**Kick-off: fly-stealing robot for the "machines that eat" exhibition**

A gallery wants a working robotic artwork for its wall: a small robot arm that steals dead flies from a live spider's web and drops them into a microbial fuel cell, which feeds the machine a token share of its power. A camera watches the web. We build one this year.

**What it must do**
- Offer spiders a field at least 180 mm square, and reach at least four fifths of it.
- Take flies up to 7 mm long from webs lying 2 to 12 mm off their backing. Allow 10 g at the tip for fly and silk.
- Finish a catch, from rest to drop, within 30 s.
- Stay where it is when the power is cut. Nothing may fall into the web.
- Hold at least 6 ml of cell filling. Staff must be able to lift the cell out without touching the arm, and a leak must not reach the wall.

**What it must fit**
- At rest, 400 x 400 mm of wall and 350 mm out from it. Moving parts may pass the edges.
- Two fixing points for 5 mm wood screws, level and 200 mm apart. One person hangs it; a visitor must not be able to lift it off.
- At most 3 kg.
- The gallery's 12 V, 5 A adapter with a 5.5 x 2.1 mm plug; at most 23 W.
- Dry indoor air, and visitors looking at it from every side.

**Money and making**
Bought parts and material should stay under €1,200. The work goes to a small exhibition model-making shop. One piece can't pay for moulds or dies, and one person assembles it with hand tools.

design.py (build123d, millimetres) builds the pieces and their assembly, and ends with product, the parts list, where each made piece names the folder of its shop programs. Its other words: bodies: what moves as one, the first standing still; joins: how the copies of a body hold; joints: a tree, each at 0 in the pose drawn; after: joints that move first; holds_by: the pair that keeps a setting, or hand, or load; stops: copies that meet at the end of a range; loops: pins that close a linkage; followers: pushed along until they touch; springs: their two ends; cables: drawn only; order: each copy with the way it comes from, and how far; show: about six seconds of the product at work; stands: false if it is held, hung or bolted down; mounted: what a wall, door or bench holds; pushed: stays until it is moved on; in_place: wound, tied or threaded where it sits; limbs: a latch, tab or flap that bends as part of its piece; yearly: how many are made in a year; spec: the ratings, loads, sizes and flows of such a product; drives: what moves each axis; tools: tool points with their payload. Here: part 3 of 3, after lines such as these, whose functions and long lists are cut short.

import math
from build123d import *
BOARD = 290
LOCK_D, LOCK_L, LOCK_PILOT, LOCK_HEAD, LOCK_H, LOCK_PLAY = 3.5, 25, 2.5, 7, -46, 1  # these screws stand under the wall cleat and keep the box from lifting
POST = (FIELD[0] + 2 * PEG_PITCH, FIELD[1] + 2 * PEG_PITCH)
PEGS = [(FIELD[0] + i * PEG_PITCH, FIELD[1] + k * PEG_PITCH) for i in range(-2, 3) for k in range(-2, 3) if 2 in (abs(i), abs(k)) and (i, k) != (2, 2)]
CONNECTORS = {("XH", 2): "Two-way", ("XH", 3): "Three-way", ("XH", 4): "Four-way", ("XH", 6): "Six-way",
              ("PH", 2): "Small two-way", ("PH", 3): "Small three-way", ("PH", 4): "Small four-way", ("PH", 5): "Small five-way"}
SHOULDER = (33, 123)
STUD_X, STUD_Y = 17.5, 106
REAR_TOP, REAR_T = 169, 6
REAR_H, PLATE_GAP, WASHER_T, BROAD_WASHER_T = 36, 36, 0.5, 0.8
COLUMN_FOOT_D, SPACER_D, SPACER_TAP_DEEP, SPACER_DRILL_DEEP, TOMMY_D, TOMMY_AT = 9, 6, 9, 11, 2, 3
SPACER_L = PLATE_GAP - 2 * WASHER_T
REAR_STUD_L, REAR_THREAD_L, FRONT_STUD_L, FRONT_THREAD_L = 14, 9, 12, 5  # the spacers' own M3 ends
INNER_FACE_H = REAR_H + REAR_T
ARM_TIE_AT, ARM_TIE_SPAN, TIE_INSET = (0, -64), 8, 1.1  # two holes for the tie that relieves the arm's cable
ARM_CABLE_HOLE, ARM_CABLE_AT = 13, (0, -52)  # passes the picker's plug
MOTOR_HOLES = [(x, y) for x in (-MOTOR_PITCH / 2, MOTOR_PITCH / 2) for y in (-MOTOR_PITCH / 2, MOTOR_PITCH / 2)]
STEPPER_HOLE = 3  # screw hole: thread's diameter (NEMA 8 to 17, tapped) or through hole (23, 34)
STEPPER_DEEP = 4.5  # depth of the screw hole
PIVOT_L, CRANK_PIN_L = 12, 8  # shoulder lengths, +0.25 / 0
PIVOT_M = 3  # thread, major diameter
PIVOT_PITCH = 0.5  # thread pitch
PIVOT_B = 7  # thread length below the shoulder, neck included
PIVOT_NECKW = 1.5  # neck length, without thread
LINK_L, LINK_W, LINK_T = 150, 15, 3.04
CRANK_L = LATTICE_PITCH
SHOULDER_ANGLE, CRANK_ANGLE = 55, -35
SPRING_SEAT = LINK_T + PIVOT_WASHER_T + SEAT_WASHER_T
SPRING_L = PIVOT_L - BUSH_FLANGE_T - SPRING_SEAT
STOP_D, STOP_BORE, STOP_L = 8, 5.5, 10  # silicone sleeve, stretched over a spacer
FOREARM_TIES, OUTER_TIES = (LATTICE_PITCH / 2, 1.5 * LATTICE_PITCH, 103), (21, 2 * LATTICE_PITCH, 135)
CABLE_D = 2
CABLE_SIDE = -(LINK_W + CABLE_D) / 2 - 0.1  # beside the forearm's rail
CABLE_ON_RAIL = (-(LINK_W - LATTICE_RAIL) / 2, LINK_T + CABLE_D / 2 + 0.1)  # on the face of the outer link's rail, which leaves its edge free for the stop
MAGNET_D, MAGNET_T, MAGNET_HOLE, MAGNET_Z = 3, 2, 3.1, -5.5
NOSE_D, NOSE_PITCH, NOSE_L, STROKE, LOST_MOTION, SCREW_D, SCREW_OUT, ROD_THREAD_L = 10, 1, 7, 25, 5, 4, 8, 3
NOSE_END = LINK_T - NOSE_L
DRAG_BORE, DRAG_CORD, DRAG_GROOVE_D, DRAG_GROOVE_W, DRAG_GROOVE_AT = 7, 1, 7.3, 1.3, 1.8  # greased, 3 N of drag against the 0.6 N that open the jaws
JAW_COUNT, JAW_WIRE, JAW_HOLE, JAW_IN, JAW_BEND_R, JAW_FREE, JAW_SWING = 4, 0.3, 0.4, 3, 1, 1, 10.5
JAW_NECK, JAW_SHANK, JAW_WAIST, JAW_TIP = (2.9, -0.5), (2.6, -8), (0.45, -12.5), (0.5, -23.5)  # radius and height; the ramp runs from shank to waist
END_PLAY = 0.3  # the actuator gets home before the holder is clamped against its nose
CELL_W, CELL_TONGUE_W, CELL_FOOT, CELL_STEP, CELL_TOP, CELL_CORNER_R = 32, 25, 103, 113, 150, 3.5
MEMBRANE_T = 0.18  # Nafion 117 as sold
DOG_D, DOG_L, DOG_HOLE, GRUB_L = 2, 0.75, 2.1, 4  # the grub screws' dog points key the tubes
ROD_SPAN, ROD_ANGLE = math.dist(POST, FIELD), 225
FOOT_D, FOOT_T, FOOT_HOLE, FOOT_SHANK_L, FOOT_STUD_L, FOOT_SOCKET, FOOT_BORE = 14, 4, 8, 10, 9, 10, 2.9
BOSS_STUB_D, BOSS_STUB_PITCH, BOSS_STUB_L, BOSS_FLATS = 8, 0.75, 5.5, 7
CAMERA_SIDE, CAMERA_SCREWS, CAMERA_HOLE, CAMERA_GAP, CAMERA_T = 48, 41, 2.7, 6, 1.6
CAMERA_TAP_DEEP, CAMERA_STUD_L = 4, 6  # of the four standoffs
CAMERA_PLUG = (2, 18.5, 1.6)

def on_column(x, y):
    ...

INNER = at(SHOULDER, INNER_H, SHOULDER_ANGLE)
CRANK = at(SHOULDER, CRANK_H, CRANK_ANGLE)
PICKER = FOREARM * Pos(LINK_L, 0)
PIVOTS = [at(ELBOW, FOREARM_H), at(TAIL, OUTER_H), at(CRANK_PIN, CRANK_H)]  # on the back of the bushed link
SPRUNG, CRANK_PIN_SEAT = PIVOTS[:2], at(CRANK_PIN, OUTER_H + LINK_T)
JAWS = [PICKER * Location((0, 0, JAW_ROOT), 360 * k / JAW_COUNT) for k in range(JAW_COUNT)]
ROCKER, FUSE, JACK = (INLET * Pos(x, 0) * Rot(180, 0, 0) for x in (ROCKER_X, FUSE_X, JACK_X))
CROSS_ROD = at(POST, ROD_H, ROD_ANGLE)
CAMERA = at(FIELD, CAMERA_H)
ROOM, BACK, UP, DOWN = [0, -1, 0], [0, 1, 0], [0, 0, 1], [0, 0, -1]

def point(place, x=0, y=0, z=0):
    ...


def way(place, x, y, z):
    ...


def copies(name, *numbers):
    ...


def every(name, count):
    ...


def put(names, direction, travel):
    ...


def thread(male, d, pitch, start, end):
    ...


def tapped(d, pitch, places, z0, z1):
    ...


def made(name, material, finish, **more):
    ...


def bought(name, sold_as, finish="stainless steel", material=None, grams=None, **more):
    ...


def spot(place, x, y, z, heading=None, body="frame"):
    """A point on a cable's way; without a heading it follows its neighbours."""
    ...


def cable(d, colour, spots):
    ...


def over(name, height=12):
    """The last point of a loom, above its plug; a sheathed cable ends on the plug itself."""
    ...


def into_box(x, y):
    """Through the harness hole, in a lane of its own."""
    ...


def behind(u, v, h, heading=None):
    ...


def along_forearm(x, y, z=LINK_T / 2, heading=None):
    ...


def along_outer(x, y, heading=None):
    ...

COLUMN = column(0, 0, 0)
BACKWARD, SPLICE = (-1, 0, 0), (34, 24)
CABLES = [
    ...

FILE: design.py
    cable(CABLE_D, "black", [
        along_forearm(SPLICE[0], -10, heading=BACKWARD), along_forearm(FOREARM_TIES[0], CABLE_SIDE, heading=BACKWARD), along_forearm(3, -16), along_forearm(-11, -19.5, 3), along_outer(158, -20.5), along_outer(145, -11.5),
        *[along_outer(x, CABLE_ON_RAIL[0], BACKWARD) for x in reversed(OUTER_TIES)], along_outer(8, -15),
        spot(COLUMN, 53, -45, 56), spot(COLUMN, 50, -68, 50), spot(COLUMN, 39, -82, 47), spot(COLUMN, 20, -88, 45), spot(COLUMN, 4, -80, 44),
        *[spot(COLUMN, ARM_TIE_AT[0], y, INNER_FACE_H + CABLE_D / 2 + 0.1, (0, 1, 0)) for y in (ARM_TIE_AT[1], ARM_CABLE_AT[1] - ARM_CABLE_HOLE / 2)],
        spot(COLUMN, *ARM_CABLE_AT, REAR_H - 0.5, (0, 0, -1)), spot(COLUMN, 4, -62, 20), *into_box(5, -2),
        behind(52, 50, -34), behind(112, 50, -46), over("picker", 0)]),
    cable(1.6, "grey", [
        spot(CAMERA, *CAMERA_PLUG, (0, -1, 0)), spot(CAMERA, 0, 5, 1, (0, -1, 0)), spot(CAMERA, 0, 0, 6, (0, 0, 1)),
        spot(CROSS_ROD, ROD_SPAN, 0, -4, (0, 0, 1)), spot(CROSS_ROD, ROD_SPAN - 4.8, 0, 0.8, BACKWARD), spot(CROSS_ROD, 4.8, 0, 0.8, BACKWARD), spot(CROSS_ROD, 0, 0, -4, (0, 0, -1)),
        behind(*POST, -FOOT_SHANK_L - FOOT_STUD_L - 2, (0, 0, -1)), behind(266, 260, -32), behind(215, 180, -34), behind(172, 126, -43), over("camera", 0)]),
]

MOTOR = "NEMA 17 stepper motor 42 x 34, double shaft, D shaft 5, 0.9 deg, 0.26 N m, 0.85 A, 6 leads"
STEPPER = "NEMA 17 stepper motor 42 x 48, D shaft 5 x 18, 0.55 N m, with spring-applied brake 0.25 N m, 12 V 4 W"
ACTUATOR = "can-stack linear stepper actuator 20 x 20, 12 V 3.4 W continuous, keyed screw, 0.05 a step, stroke 25, nose M10 x 1"
POWER = "rectangular rocker switch 21 x 15, cut-out 19.2 x 13, 1-pole, 6 A"
VISION = "vision board with CMOS camera and M12 lens, serial, 5 V 1 W"
ALLOY, SHEET, LINK_ALLOY, PLYWOOD = "aluminium 6061-T6", "aluminium 5052-H32", "aluminium 7075-T6", "plywood"
STAINLESS, SPRING_STEEL, BRASS, TITANIUM, ACETAL = "stainless steel 304", "stainless spring steel 301", "brass C360", "titanium grade 2", "acetal (POM)"
WHITE = "white paint"
SPEED = 20  # degrees a second: 11 full steps a second at the shoulder and 22 at the crank, under the arm's modes at 17 and 31 Hz
PICKER_SPEED = 7.5  # mm a second: the jaws ease into the web, and the fly that they let go falls straight
FLY, FLY_DEEP, DROP = (225, 250), 18, on_column(0, REAR_TOP + 10)  # a catch in the web, the stroke that reaches it, and the place over the receptacle


def lowest(elbow):
    """The shoulder's travel at which the outer link meets the lower sleeve: -122 with the elbow near a stop, -108 with it square."""
    offset = CRANK_L * math.cos(math.radians(elbow)) + (LINK_W + STOP_D) / 2
    return math.degrees(math.atan2(-STUD_Y, STUD_X) + math.asin(offset / math.hypot(STUD_X, STUD_Y))) - SHOULDER_ANGLE


def reach(target):
    """The shoulder's and the elbow's travel that bring the picker to a place on the board; the controller stops short of the lower sleeve."""
    du, dv, forearm = target[0] - SHOULDER[0], target[1] - SHOULDER[1], LINK_L - CRANK_L
    span = math.hypot(du, dv)
    inner = math.degrees(math.atan2(dv, du) - math.acos((LINK_L**2 + span**2 - forearm**2) / (2 * LINK_L * span)))
    elbow = math.degrees(math.asin((LINK_L**2 + forearm**2 - span**2) / (2 * LINK_L * forearm)))
    return {"shoulder": round(max(inner - SHOULDER_ANGLE, lowest(elbow) + 0.5), 1), "elbow": round(elbow, 1)}


def picker_move(start, end):
    return {"move": {"picker": end}, "seconds": round(abs(end - start) / PICKER_SPEED, 2), "steady": True}


def pivot_steps(number, link):
    """Lays a bushed link on the one behind it and screws the sprung pivot together."""
    return [put(link, ROOM, 20), *[put(f"{name}-{number}", ROOM, 20) for name in ("Pivot washer", "Spring seat", "Pivot spring", "Pivot screw")], put(f"Pivot nut-{number}", BACK, 10)]


def home_steps(number, side):
    return [put(f"Home switch-{number}", side, 20), put(copies("Home switch screw", 2 * number - 1, 2 * number), side, 20)]


HEADERS = [f"{name} header-1" for name in CONNECTORS.values()] + ["Small three-way header-2"]
PLUG_COPIES = [name.replace("header", "plug") for name in HEADERS]
RAILS = ["Side rail-1", "Right side rail-1", "Top rail-1", "Bottom rail-1"]
VISION_COPIES = [f"Vision board{part}-1" for part in ("", " lens and chips", " passives", " socket", " flex")]
TIES = {"Forearm-1": ["Node tie-1", "Node tie-2", "Rail tie-1"], "Outer link-1": ["Face node tie-1", "Face tie-1", "Face tie-2"], "Rear plate-1": ["Lead tie-1", "Relief tie-1"]}
PIVOT_SETS = [[f"{name}-{number}" for name in ("Pivot screw", "Pivot nut", "Pivot spring", "Spring seat")] for number in (1, 2)]
PIVOT_THREAD = [thread(True, PIVOT_M, PIVOT_PITCH, (0, 0, -PIVOT_NECKW), (0, 0, -PIVOT_B))]
JAW_COPIES = every("Jaw", JAW_COUNT)
INWARD = way(CROSS_ROD, 1, 0, 0)
OUTWARD = way(CROSS_ROD, -1, 0, 0)
RIGHT, LEFT = [1, 0, 0], [-1, 0, 0]

product = {
    "name": "Fly-stealing robot",
    "yearly": 1,
    "pieces": {
        **made("Face board", PLYWOOD, WHITE),
        **made("Side rail", PLYWOOD, WHITE),
        **made("Right side rail", PLYWOOD, WHITE),
        **made("Top rail", PLYWOOD, WHITE),
        **made("Bottom rail", PLYWOOD, WHITE),
        **made("Box cleat", "beech", "beech"),
        **made("Wall cleat", "beech", "beech"),
        **made("Peg", SPRING_STEEL, "steel"),
        **made("Inlet plate", SHEET, "aluminium"),
        **made("Controller", "FR4", "green plastic"),
        **made("Front plate", "acrylic", "#eeecdc plastic"),
        **made("Rear plate", "acrylic", "clear"),
        **made("Column foot", ALLOY, "aluminium", threads=[thread(False, 3, 0.5, (0, 0, z), (0, 0, z + SPACER_TAP_DEEP)) for z in (0, REAR_H - SPACER_TAP_DEEP)]),
        **made("Column spacer", ALLOY, "aluminium", threads=[thread(True, 3, 0.5, (0, 0, z), (0, 0, z + length))
                                                             for z, length in ((-REAR_STUD_L, REAR_THREAD_L), (SPACER_L + FRONT_STUD_L - FRONT_THREAD_L, FRONT_THREAD_L))]),
        **made("Hub", ALLOY, "aluminium"),
        **made("Inner link", LINK_ALLOY, "aluminium"),
        **made("Outer link", LINK_ALLOY, "aluminium"),
        **made("Forearm", LINK_ALLOY, "aluminium"),
        **made("Crank", LINK_ALLOY, "aluminium"),
        **made("Pivot bush", ACETAL, "white plastic"),
        **made("Pivot spring", STAINLESS, "stainless steel"),
        **made("Picker sleeve", ALLOY, "aluminium"),
        **made("Jaw holder", BRASS, "brass"),
        **made("Jaw", SPRING_STEEL, "stainless steel", flexible=True),
        **made("Jaw spreader", BRASS, "brass"),
        **made("Cathode frame", ACETAL, "black plastic"),
        **made("Cell gasket", "foam", "black rubber"),  # closed-cell EPDM
        **made("Cathode", "fabric", "black fabric"),  # carbon cloth as sold with a platinum catalyst and ionomer on one face
        **made("Anode", "fabric", "black fabric"),  # woven carbon cloth
        **made("Collector", TITANIUM, "#202020 metal"),  # sheet as sold with a black conductive oxide
        **made("Cell chamber", "acrylic", "clear"),
        **made("Receptacle", "PETG", "clear"),
        **made("Cell back plate", "acrylic", "clear"),
        **made("Cell spacer", ALLOY, "aluminium"),
        **made("Drip tray", "PETG", "white plastic"),
        **made("Leak ledge", "PETG", "clear"),
        **made("Boom foot", ALLOY, "aluminium"),
        **made("Boom foot plate", SHEET, "aluminium"),
        **made("Boom post", STAINLESS, "stainless steel"),  # hard-drawn tube
        **made("Cross rod", STAINLESS, "stainless steel"),  # hard-drawn tube
        **made("Knuckle", ALLOY, "aluminium"),
        **made("Camera hub", ALLOY, "aluminium", threads=[thread(True, BOSS_STUB_D, BOSS_STUB_PITCH, (0, 0, -1.2), (0, 0, -BOSS_STUB_L))]),
        **made("Camera carrier", "acrylic", "clear"),
        **bought("Rear motor caps", STEPPER, "aluminium", "die-cast aluminium", 53.2, threads=tapped(STEPPER_HOLE, 0.5, MOTOR_HOLES, 0, -STEPPER_DEEP)),
        **bought("Rear motor stator", STEPPER, "black paint", "laminated steel", 312.6),
        **bought("Rear motor shaft", STEPPER, "ground steel", "stainless steel 303", 3.5),
        **bought("Rear motor leads", STEPPER, "black plastic", "copper wire in pvc", 0.23),
        **bought("Rear motor brake", STEPPER, "blackened steel", "steel", 140),
        **bought("Front motor caps", MOTOR, "aluminium", "die-cast aluminium", 60),
        **bought("Front motor stator", MOTOR, "steel", "laminated steel", 140),
        **bought("Front motor shaft", MOTOR, "ground steel", "stainless steel 303", 9.5),
        **bought("Home switch", "flat Hall switch 25.5 x 11 x 3, two-wire, 3.8 to 24 V, 12 mT", "black plastic", "pbt", 1.5),
        **bought("Home magnet", f"MAGNET {MAGNET_D}x{MAGNET_T}", "nickel"),
        **bought("Picker actuator", ACTUATOR, "zinc steel", "steel", 32, threads=[thread(True, NOSE_D, NOSE_PITCH, (0, 0, LINK_T), (0, 0, NOSE_END))]),
        **bought("Picker screw", ACTUATOR, "blackened steel", "steel", 3.5, threads=[thread(True, 2, 0.4, (0, 0, NOSE_END), (0, 0, NOSE_END - ROD_THREAD_L))]),
        **bought("Drag ring", f"ORING {DRAG_BORE}x{DRAG_CORD}", "black rubber"),
        **bought("Vision board", VISION, "#121c12 plastic", "FR4", 10),
        **bought("Vision board lens and chips", VISION, "black plastic", "plastic", 14),
        **bought("Vision board passives", VISION, "#8a8a84 plastic", "ceramic", 0.3),
        **bought("Vision board socket", VISION, "white plastic", "pa66", 0.5),
        **bought("Vision board flex", VISION, "#b07818 plastic", "polyimide", 0.1),
        **bought("Membrane", f"Nafion 117 proton exchange membrane, cut to outline, {CELL_W} x {CELL_TOP - CELL_FOOT} x {MEMBRANE_T}", "clear",
                 "perfluorosulphonic acid ionomer", 0.47),  # clamped dry, then kept wet by the cell's filling
        **bought("Electrode terminal", "flat crimp splice for 3 mm strip, 5 long, tinned brass", "tin", "brass", 0.15),
        **bought("Cable liner", "silicone tube 3 x 4.2, 8 long", "white rubber", "silicone", 0.06),
        **bought("Foot liner", "PTFE tube 2.4 x 3, 14 long", "white plastic", "PTFE", 0.08),
        **bought("Power switch", POWER, "black plastic", "pa66", 2.8),
        **bought("Power switch rocker", POWER, "black plastic", "pa66", 0.9),
        **bought("Fuse holder", "panel fuse holder 5 x 20, M12 x 1, with slow 2 A fuse", "black plastic", "pbt", 5, threads=[thread(True, 12, 1, (0, 0, 0), (0, 0, -10))]),

        **bought("Fuse holder nut", "slotted round panel nut M12x1, 16 wide, 3 thick, brass", "nickel", "brass", 2, threads=tapped(12, 1, [(0, 0)], 0, 3)),
        **bought("Supply socket", "JACK 5.5x2.1"),
        **bought("Supply socket nut", "ISO4035 M8x1"),
        **bought("Two-way header", "JST XH header, 2 ways, 3 A", "white plastic", "pa66", 0.3),
        **bought("Three-way header", "JST XH header, 3 ways, 3 A", "white plastic", "pa66", 0.4),
        **bought("Four-way header", "JST XH header, 4 ways, 3 A", "white plastic", "pa66", 0.5),
        **bought("Six-way header", "JST XH header, 6 ways, 3 A", "white plastic", "pa66", 0.7),
        **bought("Two-way plug", "JST XH crimp plug, 2 ways, 3 A", "white plastic", "pa66", 0.3),
        **bought("Three-way plug", "JST XH crimp plug, 3 ways, 3 A", "white plastic", "pa66", 0.4),
        **bought("Four-way plug", "JST XH crimp plug, 4 ways, 3 A", "white plastic", "pa66", 0.5),
        **bought("Six-way plug", "JST XH crimp plug, 6 ways, 3 A", "white plastic", "pa66", 0.7),
        **bought("Small two-way header", "JST PH header, 2 ways, 2 A", "white plastic", "pa66", 0.15),
        **bought("Small three-way header", "JST PH header, 3 ways, 2 A", "white plastic", "pa66", 0.2),
        **bought("Small four-way header", "JST PH header, 4 ways, 2 A", "white plastic", "pa66", 0.25),
        **bought("Small five-way header", "JST PH header, 5 ways, 2 A", "white plastic", "pa66", 0.3),
        **bought("Small two-way plug", "JST PH crimp plug, 2 ways, 2 A", "white plastic", "pa66", 0.15),
        **bought("Small three-way plug", "JST PH crimp plug, 3 ways, 2 A", "white plastic", "pa66", 0.2),
        **bought("Small four-way plug", "JST PH crimp plug, 4 ways, 2 A", "white plastic", "pa66", 0.25),
        **bought("Small five-way plug", "JST PH crimp plug, 5 ways, 2 A", "white plastic", "pa66", 0.3),
        **bought("Controller spacer", "round spacer M3 x 6, bore 3.2, outside 6, nylon", "white plastic", "pa66", 0.14),
        **bought("Seal spacer", "round spacer M3 x 3, bore 3.2, outside 6, nylon", "white plastic", "pa66", 0.07),
        **bought("Camera spacer", "hexagon standoff M2.5 x 6, male and female, 4.5 across flats, black brass", "blackened steel", "brass", 0.9,
                 threads=[thread(True, 2.5, 0.45, (0, 0, 0), (0, 0, -CAMERA_STUD_L)), *tapped(2.5, 0.45, [(0, 0)], CAMERA_GAP, CAMERA_GAP - CAMERA_TAP_DEEP)]),
        **bought("Buffer", "self-adhesive rubber foot 8 x 2.2, 1 kg", "black rubber", "rubber", 0.1),
        **bought("Stop post", "aluminium round spacer M3 x 10, threaded, outside 6", "aluminium", "aluminium", 0.6, threads=tapped(3, 0.5, [(0, 0)], 0, STOP_L)),
        **bought("Stop sleeve", "silicone tube 5.5 x 8, 10 long", "white rubber", "silicone", 0.3),
        **bought("Node tie", "cable tie 1.8 x 71, nylon, 36 N", "white plastic", "pa66", 0.05, flexible=True),
        **bought("Rail tie", "cable tie 1.8 x 71, nylon, 36 N, drawn tighter", "white plastic", "pa66", 0.05, flexible=True),
        **bought("Face node tie", "cable tie 1.8 x 71, nylon, 36 N, head on the face", "white plastic", "pa66", 0.05, flexible=True),
        **bought("Face tie", "cable tie 1.8 x 71, nylon, 36 N, head on the face, drawn tighter", "white plastic", "pa66", 0.05, flexible=True),
        **bought("Lead tie", "cable tie 1.8 x 71, black nylon, 36 N", "black plastic", "pa66", 0.06, flexible=True),
        **bought("Relief tie", "cable tie 1.8 x 71, black nylon, 36 N, through two holes", "black plastic", "pa66", 0.06, flexible=True),
        **bought("Pivot screw", f"shoulder screw 4 x {PIVOT_L}, M3, 12.9", "steel", "alloy steel 12.9", 2.3, threads=PIVOT_THREAD),
        **bought("Crank pin", f"shoulder screw 4 x {CRANK_PIN_L}, M3, 12.9", "steel", "alloy steel 12.9", 1.9, threads=PIVOT_THREAD),
        **bought("Spring seat", "small washer ISO 7092 M4, 8 x 0.5", "stainless steel", "stainless steel", 0.14),
        **bought("Pivot washer", "NYLON M4", "grey plastic"),
        **bought("Pivot nut", "ISO10511 M3"),
        **bought("Boom foot nut", "slotted round nut DIN 546 M6", "zinc steel", "steel", 2.3, threads=tapped(6, 1, [(0, 0)], 0, 5)),
        **bought("Camera hub nut", "slotted round panel nut M8x0.75, 11 wide, 2 thick, brass", "nickel", "brass", 0.8, threads=tapped(8, BOSS_STUB_PITCH, [(0, 0)], 0, 2)),
        **bought("Foot screw", "ISO7380 M3x20"),
        **bought("Foot washer", "large washer ISO 7093 M3, 9 x 0.8", "stainless steel", "stainless steel", 0.35),
        **bought("Stud washer", "ISO7089 M3"),
        **bought("Dome nut", "DIN1587 M3"),
        **bought("Motor screw", "ISO4762 M3x10", "blackened steel"),
        **bought("Home switch screw", "ISO7380 M3x8"),
        **bought("Hub screw", "ISO7380 M3x8"),
        **bought("Stop post screw", "ISO7380 M3x8"),
        **bought("Set screw", "ISO4026 M3x8", "blackened steel"),
        **bought("Grub screw", "dog-point set screw ISO 4028 M3 x 4", "stainless steel", "stainless steel", 0.15, threads=[thread(True, 3, 0.5, (0, 0, 0), (0, 0, DOG_L - GRUB_L))]),
        **bought("Cell screw", "ISO4762 M3x30", "blackened steel"),
        **bought("Cell spacer screw", "ISO4762 M3x10"),
        **bought("Hanger screw", "ISO4762 M3x12"),
        **bought("Camera screw", "ISO7045 M2.5x6"),
        **bought("Camera nut", "ISO10511 M2.5"),
        **bought("Inlet screw", "ISO10642 M3x12"),
        **bought("Inlet nut", "CLINCH M3"),
        **bought("Controller screw", "TAPPING 2.9x16", "zinc steel"),
        **bought("Tray screw", "ISO4762 M3x12"),
        **bought("Wall screw", "WOOD 5x50", "zinc steel"),
        **bought("Lock screw", f"WOOD {LOCK_D}x{LOCK_L}", "zinc steel"),
    },
    "bodies": {
        "frame": ["Face board-1"],
        "inner link": ["Inner link-1", "Hub-1", "Home magnet-1", "Rear motor shaft-1", "Set screw-1", *every("Hub screw", 4), "Stop post-1", "Stop post screw-1", "Stop sleeve-1", *PIVOT_SETS[0]],
        "crank": ["Crank-1", "Hub-2", "Home magnet-2", "Front motor shaft-1", "Set screw-2", *copies("Hub screw", 5, 6, 7, 8), "Pivot bush-3", "Pivot washer-3"],
        "forearm": ["Forearm-1", "Pivot bush-1", "Pivot washer-1", *PIVOT_SETS[1], "Picker actuator-1", "Picker sleeve-1", *TIES["Forearm-1"]],
        "outer link": ["Outer link-1", "Pivot bush-2", "Pivot washer-2", "Pivot washer-4", "Crank pin-1", "Pivot nut-3", *TIES["Outer link-1"]],
        "plunger": ["Picker screw-1", "Jaw spreader-1"],
        "jaws": ["Jaw holder-1", "Drag ring-1", *JAW_COPIES],
        "rocker": ["Power switch rocker-1"],
    },
    "joins": [  # hub, set and grub screws, stop post, picker sleeve and jaw spreader go in with threadlocker; no screw in acrylic does
        *[[rail, "Face board-1", "glue"] for rail in RAILS],
        *[[side, other, "glue"] for side in RAILS[:2] for other in (*RAILS[2:], "Box cleat-1")],
        ["Box cleat-1", "Wall cleat-1", "rests"],
        *[[name, "Bottom rail-1", "glue"] for name in every("Buffer", 2)],
        *[[name, "Face board-1", "glue"] for name in every("Peg", len(PEGS))],
        *[[name, "Inlet plate-1", "press"] for name in every("Inlet nut", 4)],
        ["Power switch-1", "Inlet plate-1", "snap"],
        *[[name, "Controller-1", "solder"] for name in HEADERS],
        ["Two-way header-2", "Face board-1", "glue"],
        *[[plug, plug.replace("plug", "header"), "press"] for plug in (*PLUG_COPIES, "Two-way plug-2")],  # held by their contacts and a detent, and pulled by hand
        *[[f"Home magnet-{k}", f"Hub-{k}", "glue"] for k in (1, 2)],
        *[[f"Pivot bush-{k + 1}", link, "press"] for k, link in enumerate(("Forearm-1", "Outer link-1", "Crank-1"))],
        *[[f"Stop sleeve-{k + 1}", post, "press"] for k, post in enumerate(("Stop post-1", "Column spacer-4", "Column spacer-2"))],  # stretched on
        *[[tie, bar, "tie"] for bar, ties in TIES.items() for tie in ties],
        *[[name, "Jaw holder-1", "solder"] for name in JAW_COPIES],  # in a fixture that keeps each in its plane, with its ramp on the spreader
        ["Receptacle-1", "Cell chamber-1", "rests"],
        ["Leak ledge-1", "Rear plate-1", "glue"],
        *[["Drip tray-1", rung, "rests"] for rung in copies("Cell spacer", 3, 4)],
        *[[cloth, f"Collector-{k}", "glue"] for k, cloth in enumerate(("Cathode-1", "Anode-1"), 1)],  # conductive carbon cement
        *[[f"Electrode terminal-{k}", f"Collector-{k}", "crimp"] for k in (1, 2)],
        *[[liner, bore, "press"] for liner, bore in (("Cable liner-1", "Camera hub-1"), ("Cable liner-2", "Boom post-1"), ("Foot liner-1", "Boom foot-1"))],  # pushed in by hand
        ["Boom post-1", "Boom foot-1", "glue"],  # it cures with the camera over the middle of the field
        *[[name, "Vision board-1", "solder"] for name in VISION_COPIES[1:4]],  # as its maker sells it; the lens holder is screwed on
        ["Vision board flex-1", "Vision board-1", "glue"],
    ],
    "joints": [  # sleeved spacers bound the shoulder, and the stop post keeps the parallelogram from flattening
        {"name": "shoulder", "type": "hinge", "on": "frame", "moves": "inner link", "at": point(INNER), "axis": ROOM, "range": [-122, 19], "after": {"elbow": -70}},
        {"name": "elbow", "type": "hinge", "on": "inner link", "moves": "forearm", "at": point(PIVOTS[0]), "axis": ROOM, "range": [-72, 72], "after": {"shoulder": -65.5},
         "holds_by": ["Pivot bush-1", "Inner link-1"]},
        {"name": "tail", "type": "hinge", "on": "forearm", "moves": "outer link", "at": point(PIVOTS[1]), "axis": ROOM, "range": [-72, 72], "after": {"shoulder": -65.5},
         "holds_by": ["Pivot bush-2", "Forearm-1"]},
        {"name": "crank pin", "type": "hinge", "on": "outer link", "moves": "crank", "at": point(PIVOTS[2]), "axis": ROOM, "range": [-72, 72], "after": {"shoulder": -65.5}},
        {"name": "picker", "type": "slide", "on": "forearm", "moves": "plunger", "at": point(PICKER), "axis": BACK, "range": [0, STROKE]},
        {"name": "plunge", "type": "slide", "on": "forearm", "moves": "jaws", "at": point(PICKER), "axis": BACK, "range": [0, STROKE - LOST_MOTION + END_PLAY], "holds_by": ["Drag ring-1", "Picker sleeve-1"]},
        {"name": "power", "type": "hinge", "on": "frame", "moves": "rocker", "at": point(ROCKER, 0, 0, 1), "axis": way(ROCKER, 0, -1, 0), "range": [0, 20],
         "holds_by": ["Power switch rocker-1", "Power switch-1"]},
    ],
    "loops": [{"between": ["frame", "crank"], "at": point(CRANK), "axis": ROOM}],  # the front motor's shaft; it turns by the shoulder's and the elbow's angle together
    "springs": [{"copy": f"Pivot spring-{k}", "from": [link, point(place, 0, 0, SPRING_SEAT)], "to": [carrier, point(place, 0, 0, SPRING_SEAT + SPRING_L)]}
                for k, (place, link, carrier) in enumerate(zip(SPRUNG, ("forearm", "outer link"), ("inner link", "forearm")), 1)],
    "limbs": [{"name": f"jaw {k}", "of": f"Jaw-{k}", "box": [[-1, -1, JAW_TIP[1] - 1], [4, 1, JAW_NECK[1]]],
               "at": point(jaw, JAW_NECK[0], 0, JAW_NECK[1]), "axis": way(jaw, 0, -1, 0), "range": [0, JAW_SWING]} for k, jaw in enumerate(JAWS, 1)],
    "followers": [
        {"joint": "plunge", "between": ["Jaw holder-1", "Picker screw-1", "Jaw spreader-1"], "pushed": True},
        *[{"joint": f"jaw {k}", "between": [f"jaw {k}", "Jaw spreader-1"], "toward": -1} for k in range(1, JAW_COUNT + 1)],
    ],
    "stops": [{"joint": "plunge", "at": 0, "between": ["Jaw holder-1", "Picker actuator-1"]}],
    "drives": [  # the motors drive direct, and are rated at half their holding torque; between catches all is off, and brake and pivot friction keep the arm over the cell
        {"joint": "shoulder", "by": ["Rear motor stator-1", "Rear motor shaft-1"], "rated": 0.27, "peak": 0.39, "speed": SPEED, "brake": True},
        {"joint": "elbow", "with": "shoulder", "by": ["Front motor stator-1", "Front motor shaft-1"], "rated": 0.13, "peak": 0.21, "speed": SPEED},
        {"joint": "picker", "by": ["Picker actuator-1", "Picker screw-1"], "rated": 8, "peak": 18, "speed": PICKER_SPEED},  # 150 steps a second
    ],
    "tools": [{"on": "Jaw holder-1", "at": point(JAWS[0], 0, 0, JAW_TIP[1]), "payload_kg": 0.01}],  # a fly and the pull of its silk
    "cables": CABLES,
    "order": [
        {"put": ["Face board-1"]},
        put(RAILS[:2], BACK, 20),
        put(RAILS[2:], BACK, 60),
        put("Box cleat-1", BACK, 30),
        put(every("Peg", len(PEGS)), ROOM, 20),
        put("Boom foot-1", ROOM, 30),
        {"put": ["Boom foot plate-1"], "path": [[0, 10, 0], [0, 0, -60], [0, 40, 0]]},
        put("Boom foot nut-1", BACK, 50),
        put("Foot liner-1", BACK, 50),
        {"group": "inlet", "steps": [
            {"put": ["Inlet plate-1"]},
            put(every("Inlet nut", 4), UP, 10),
            put(["Power switch-1", "Power switch rocker-1"], DOWN, 30),
            put(["Fuse holder-1", "Supply socket-1"], DOWN, 40),
            put(["Fuse holder nut-1", "Supply socket nut-1"], UP, 40),
        ]},
        {"put": ["@inlet"], "path": [[0, 0, 15], [0, 60, 0]]},
        put(every("Inlet screw", 4), DOWN, 20),
        {"group": "controller", "steps": [{"put": ["Controller-1"]}, put(HEADERS, BACK, 15)]},
        put(every("Controller spacer", 4), BACK, 50),
        put("@controller", BACK, 50),
        put(every("Controller screw", 4), BACK, 60),
        put("Two-way header-2", ROOM, 15),
        {"group": "rear plate", "steps": [
            {"put": ["Rear plate-1"]},
            put("Leak ledge-1", BACK, 10),
            put([f"Rear motor {part}-1" for part in ("caps", "stator", "shaft", "leads", "brake")], BACK, 40),
            put(every("Motor screw", 4), ROOM, 20),
            *home_steps(1, ROOM),
            put(copies("Cell spacer", 3, 4), BACK, 20),
            put(every("Tray screw", 2), ROOM, 20),
        ]},
        put(every("Foot washer", 4), BACK, 50),
        put(every("Foot screw", 4), BACK, 60),
        put(every("Column foot", 4), ROOM, 15),
        put("@rear plate", ROOM, 100),
        put(every("Stud washer", 4), ROOM, 10),
        put(every("Column spacer", 4), ROOM, 20),
        put(copies("Stop sleeve", 2, 3), ROOM, 50),
        *[{"group": name.lower(), "steps": [{"put": [f"Collector-{k}"]}, put(f"Electrode terminal-{k}", UP, 8), put(f"{name}-1", BACK, 5)]} for k, name in enumerate(("Cathode", "Anode"), 1)],
        {"group": "cell", "steps": [  # the cathode's ionomer face is hot-pressed onto the membrane before the two are stacked
            {"put": ["Cell back plate-1"]},
            put(every("Cell screw", 4) + every("Cell spacer screw", 2), BACK, 35),
            *[put(layer, ROOM, 35) for layer in (
                "Cell chamber-1", every("Seal spacer", 4), "Cell gasket-2", "@anode", "Membrane-1", "@cathode", "Cell gasket-1", "Cathode frame-1", every("Cell spacer", 2))],
            put("Receptacle-1", UP, 30),
        ]},
        put("@cell", UP, 80),
        put(every("Hanger screw", 2), ROOM, 45),
        {"put": ["Drip tray-1"], "path": [[0, 0, 4], [-50, 0, 0]]},
        put("Two-way plug-2", ROOM, 12),
        {"group": "inner link", "steps": [
            {"put": ["Hub-1"]},
            put("Home magnet-1", UP, 10),
            put("Inner link-1", ROOM, 10),
            put([*every("Hub screw", 4), "Stop post-1"], ROOM, 15),
            put("Stop post screw-1", BACK, 15),
            put("Stop sleeve-1", ROOM, 15),
        ]},
        {"group": "jaws", "steps": [
            {"put": ["Jaw holder-1"]},
            put("Jaw spreader-1", BACK, 10),
            *[put(name, BACK, 10) for name in JAW_COPIES],
            put("Drag ring-1", ROOM, 10),  # once the soldered holder is cold and washed
        ]},
        {"group": "forearm", "steps": [
            {"put": ["Forearm-1"]},
            put("Pivot bush-1", BACK, 10),
            put(["Picker actuator-1", "Picker screw-1"], ROOM, 20),
            put("Picker sleeve-1", BACK, 10),
            put("@jaws", BACK, 40),  # screwed on with the actuator run out, which then draws the drag ring in over the lead-in of the sleeve's mouth
        ]},
        {"group": "outer link", "steps": [{"put": ["Outer link-1"]}, put("Pivot bush-2", BACK, 10)]},
        {"group": "arm", "steps": [{"put": ["@inner link"]}, *pivot_steps(1, "@forearm"), *pivot_steps(2, "@outer link")]},
        put("@arm", ROOM, 80),
        put("Set screw-1", DOWN, 15),
        {"group": "crank", "steps": [
            {"put": ["Crank-1"]},
            put("Pivot bush-3", BACK, 10),
            put("Hub-2", ROOM, 10),
            put("Home magnet-2", UP, 10),
            put(copies("Hub screw", 5, 6, 7, 8), BACK, 15),
        ]},
        {"group": "front plate", "steps": [
            {"put": ["Front plate-1"]},
            put([f"Front motor {part}-1" for part in ("caps", "stator", "shaft")], ROOM, 40),
            put(copies("Motor screw", 5, 6, 7, 8), ROOM, 45),
            *home_steps(2, BACK),
            put("@crank", BACK, 20),
            put("Set screw-2", DOWN, 15),
        ]},
        put([*copies("Stud washer", 5, 6, 7, 8), "Pivot washer-4"], ROOM, 20),
        put("@front plate", ROOM, 40),
        put(copies("Stud washer", 9, 10, 11, 12), ROOM, 10),
        put(every("Dome nut", 4), ROOM, 15),
        put("Pivot washer-3", ROOM, 20),
        put("Crank pin-1", ROOM, 20),
        put("Pivot nut-3", BACK, 10),
        {"group": "camera", "steps": [  # the cable is first strung through the loose hub, rod and knuckle, and is drawn in as they go together
            {"put": ["Camera hub-1"]},
            put(["Cable liner-1", "Camera carrier-1"], BACK, 15),
            put(["Camera hub nut-1", *every("Camera spacer", 4)], BACK, 15),
            put(every("Camera screw", 4), ROOM, 15),
            put("Cross rod-1", OUTWARD, 45),
            put("Grub screw-3", ROOM, 10),
        ]},
        put("Boom post-1", ROOM, 20),
        put("Cable liner-2", ROOM, 15),
        put("Knuckle-1", ROOM, 20),
        put("Grub screw-1", OUTWARD, 10),
        put("@camera", INWARD, 20),
        put("Grub screw-2", ROOM, 10),
        put(VISION_COPIES, BACK, 20),
        put(every("Camera nut", 4), BACK, 15),
        {"put": [tie for ties in TIES.values() for tie in ties], "in_place": "tied"},
        put(PLUG_COPIES, BACK, 40),
        put(every("Buffer", 2), BACK, 10),
        {"group": "hanger", "steps": [{"put": ["Wall cleat-1"]}, put(every("Wall screw", 2), ROOM, 60)]},
        {"put": ["@hanger"], "path": [[0, 0, -15], [0, 30, 0]]},  # the cleat is screwed to the wall first, and the box is lowered onto it
        put("Lock screw-1", RIGHT, 30),
        put("Lock screw-2", LEFT, 30),
    ],
    "show": [
        {"move": {**reach(FLY), "picker": LOST_MOTION}, "seconds": 4},  # the front shaft turns by both angles together, and keeps to SPEED
        picker_move(LOST_MOTION, FLY_DEEP),
        picker_move(FLY_DEEP, 0),
        {"move": reach(DROP), "seconds": 4},
        picker_move(0, LOST_MOTION),
    ],
    "stands": False,
    "mounted": ["Wall cleat-1", *every("Wall screw", 2)],
    "spec": {"grams": 2200, "volts": 12, "watts": 23, "size": [BOARD, None, None]},
}
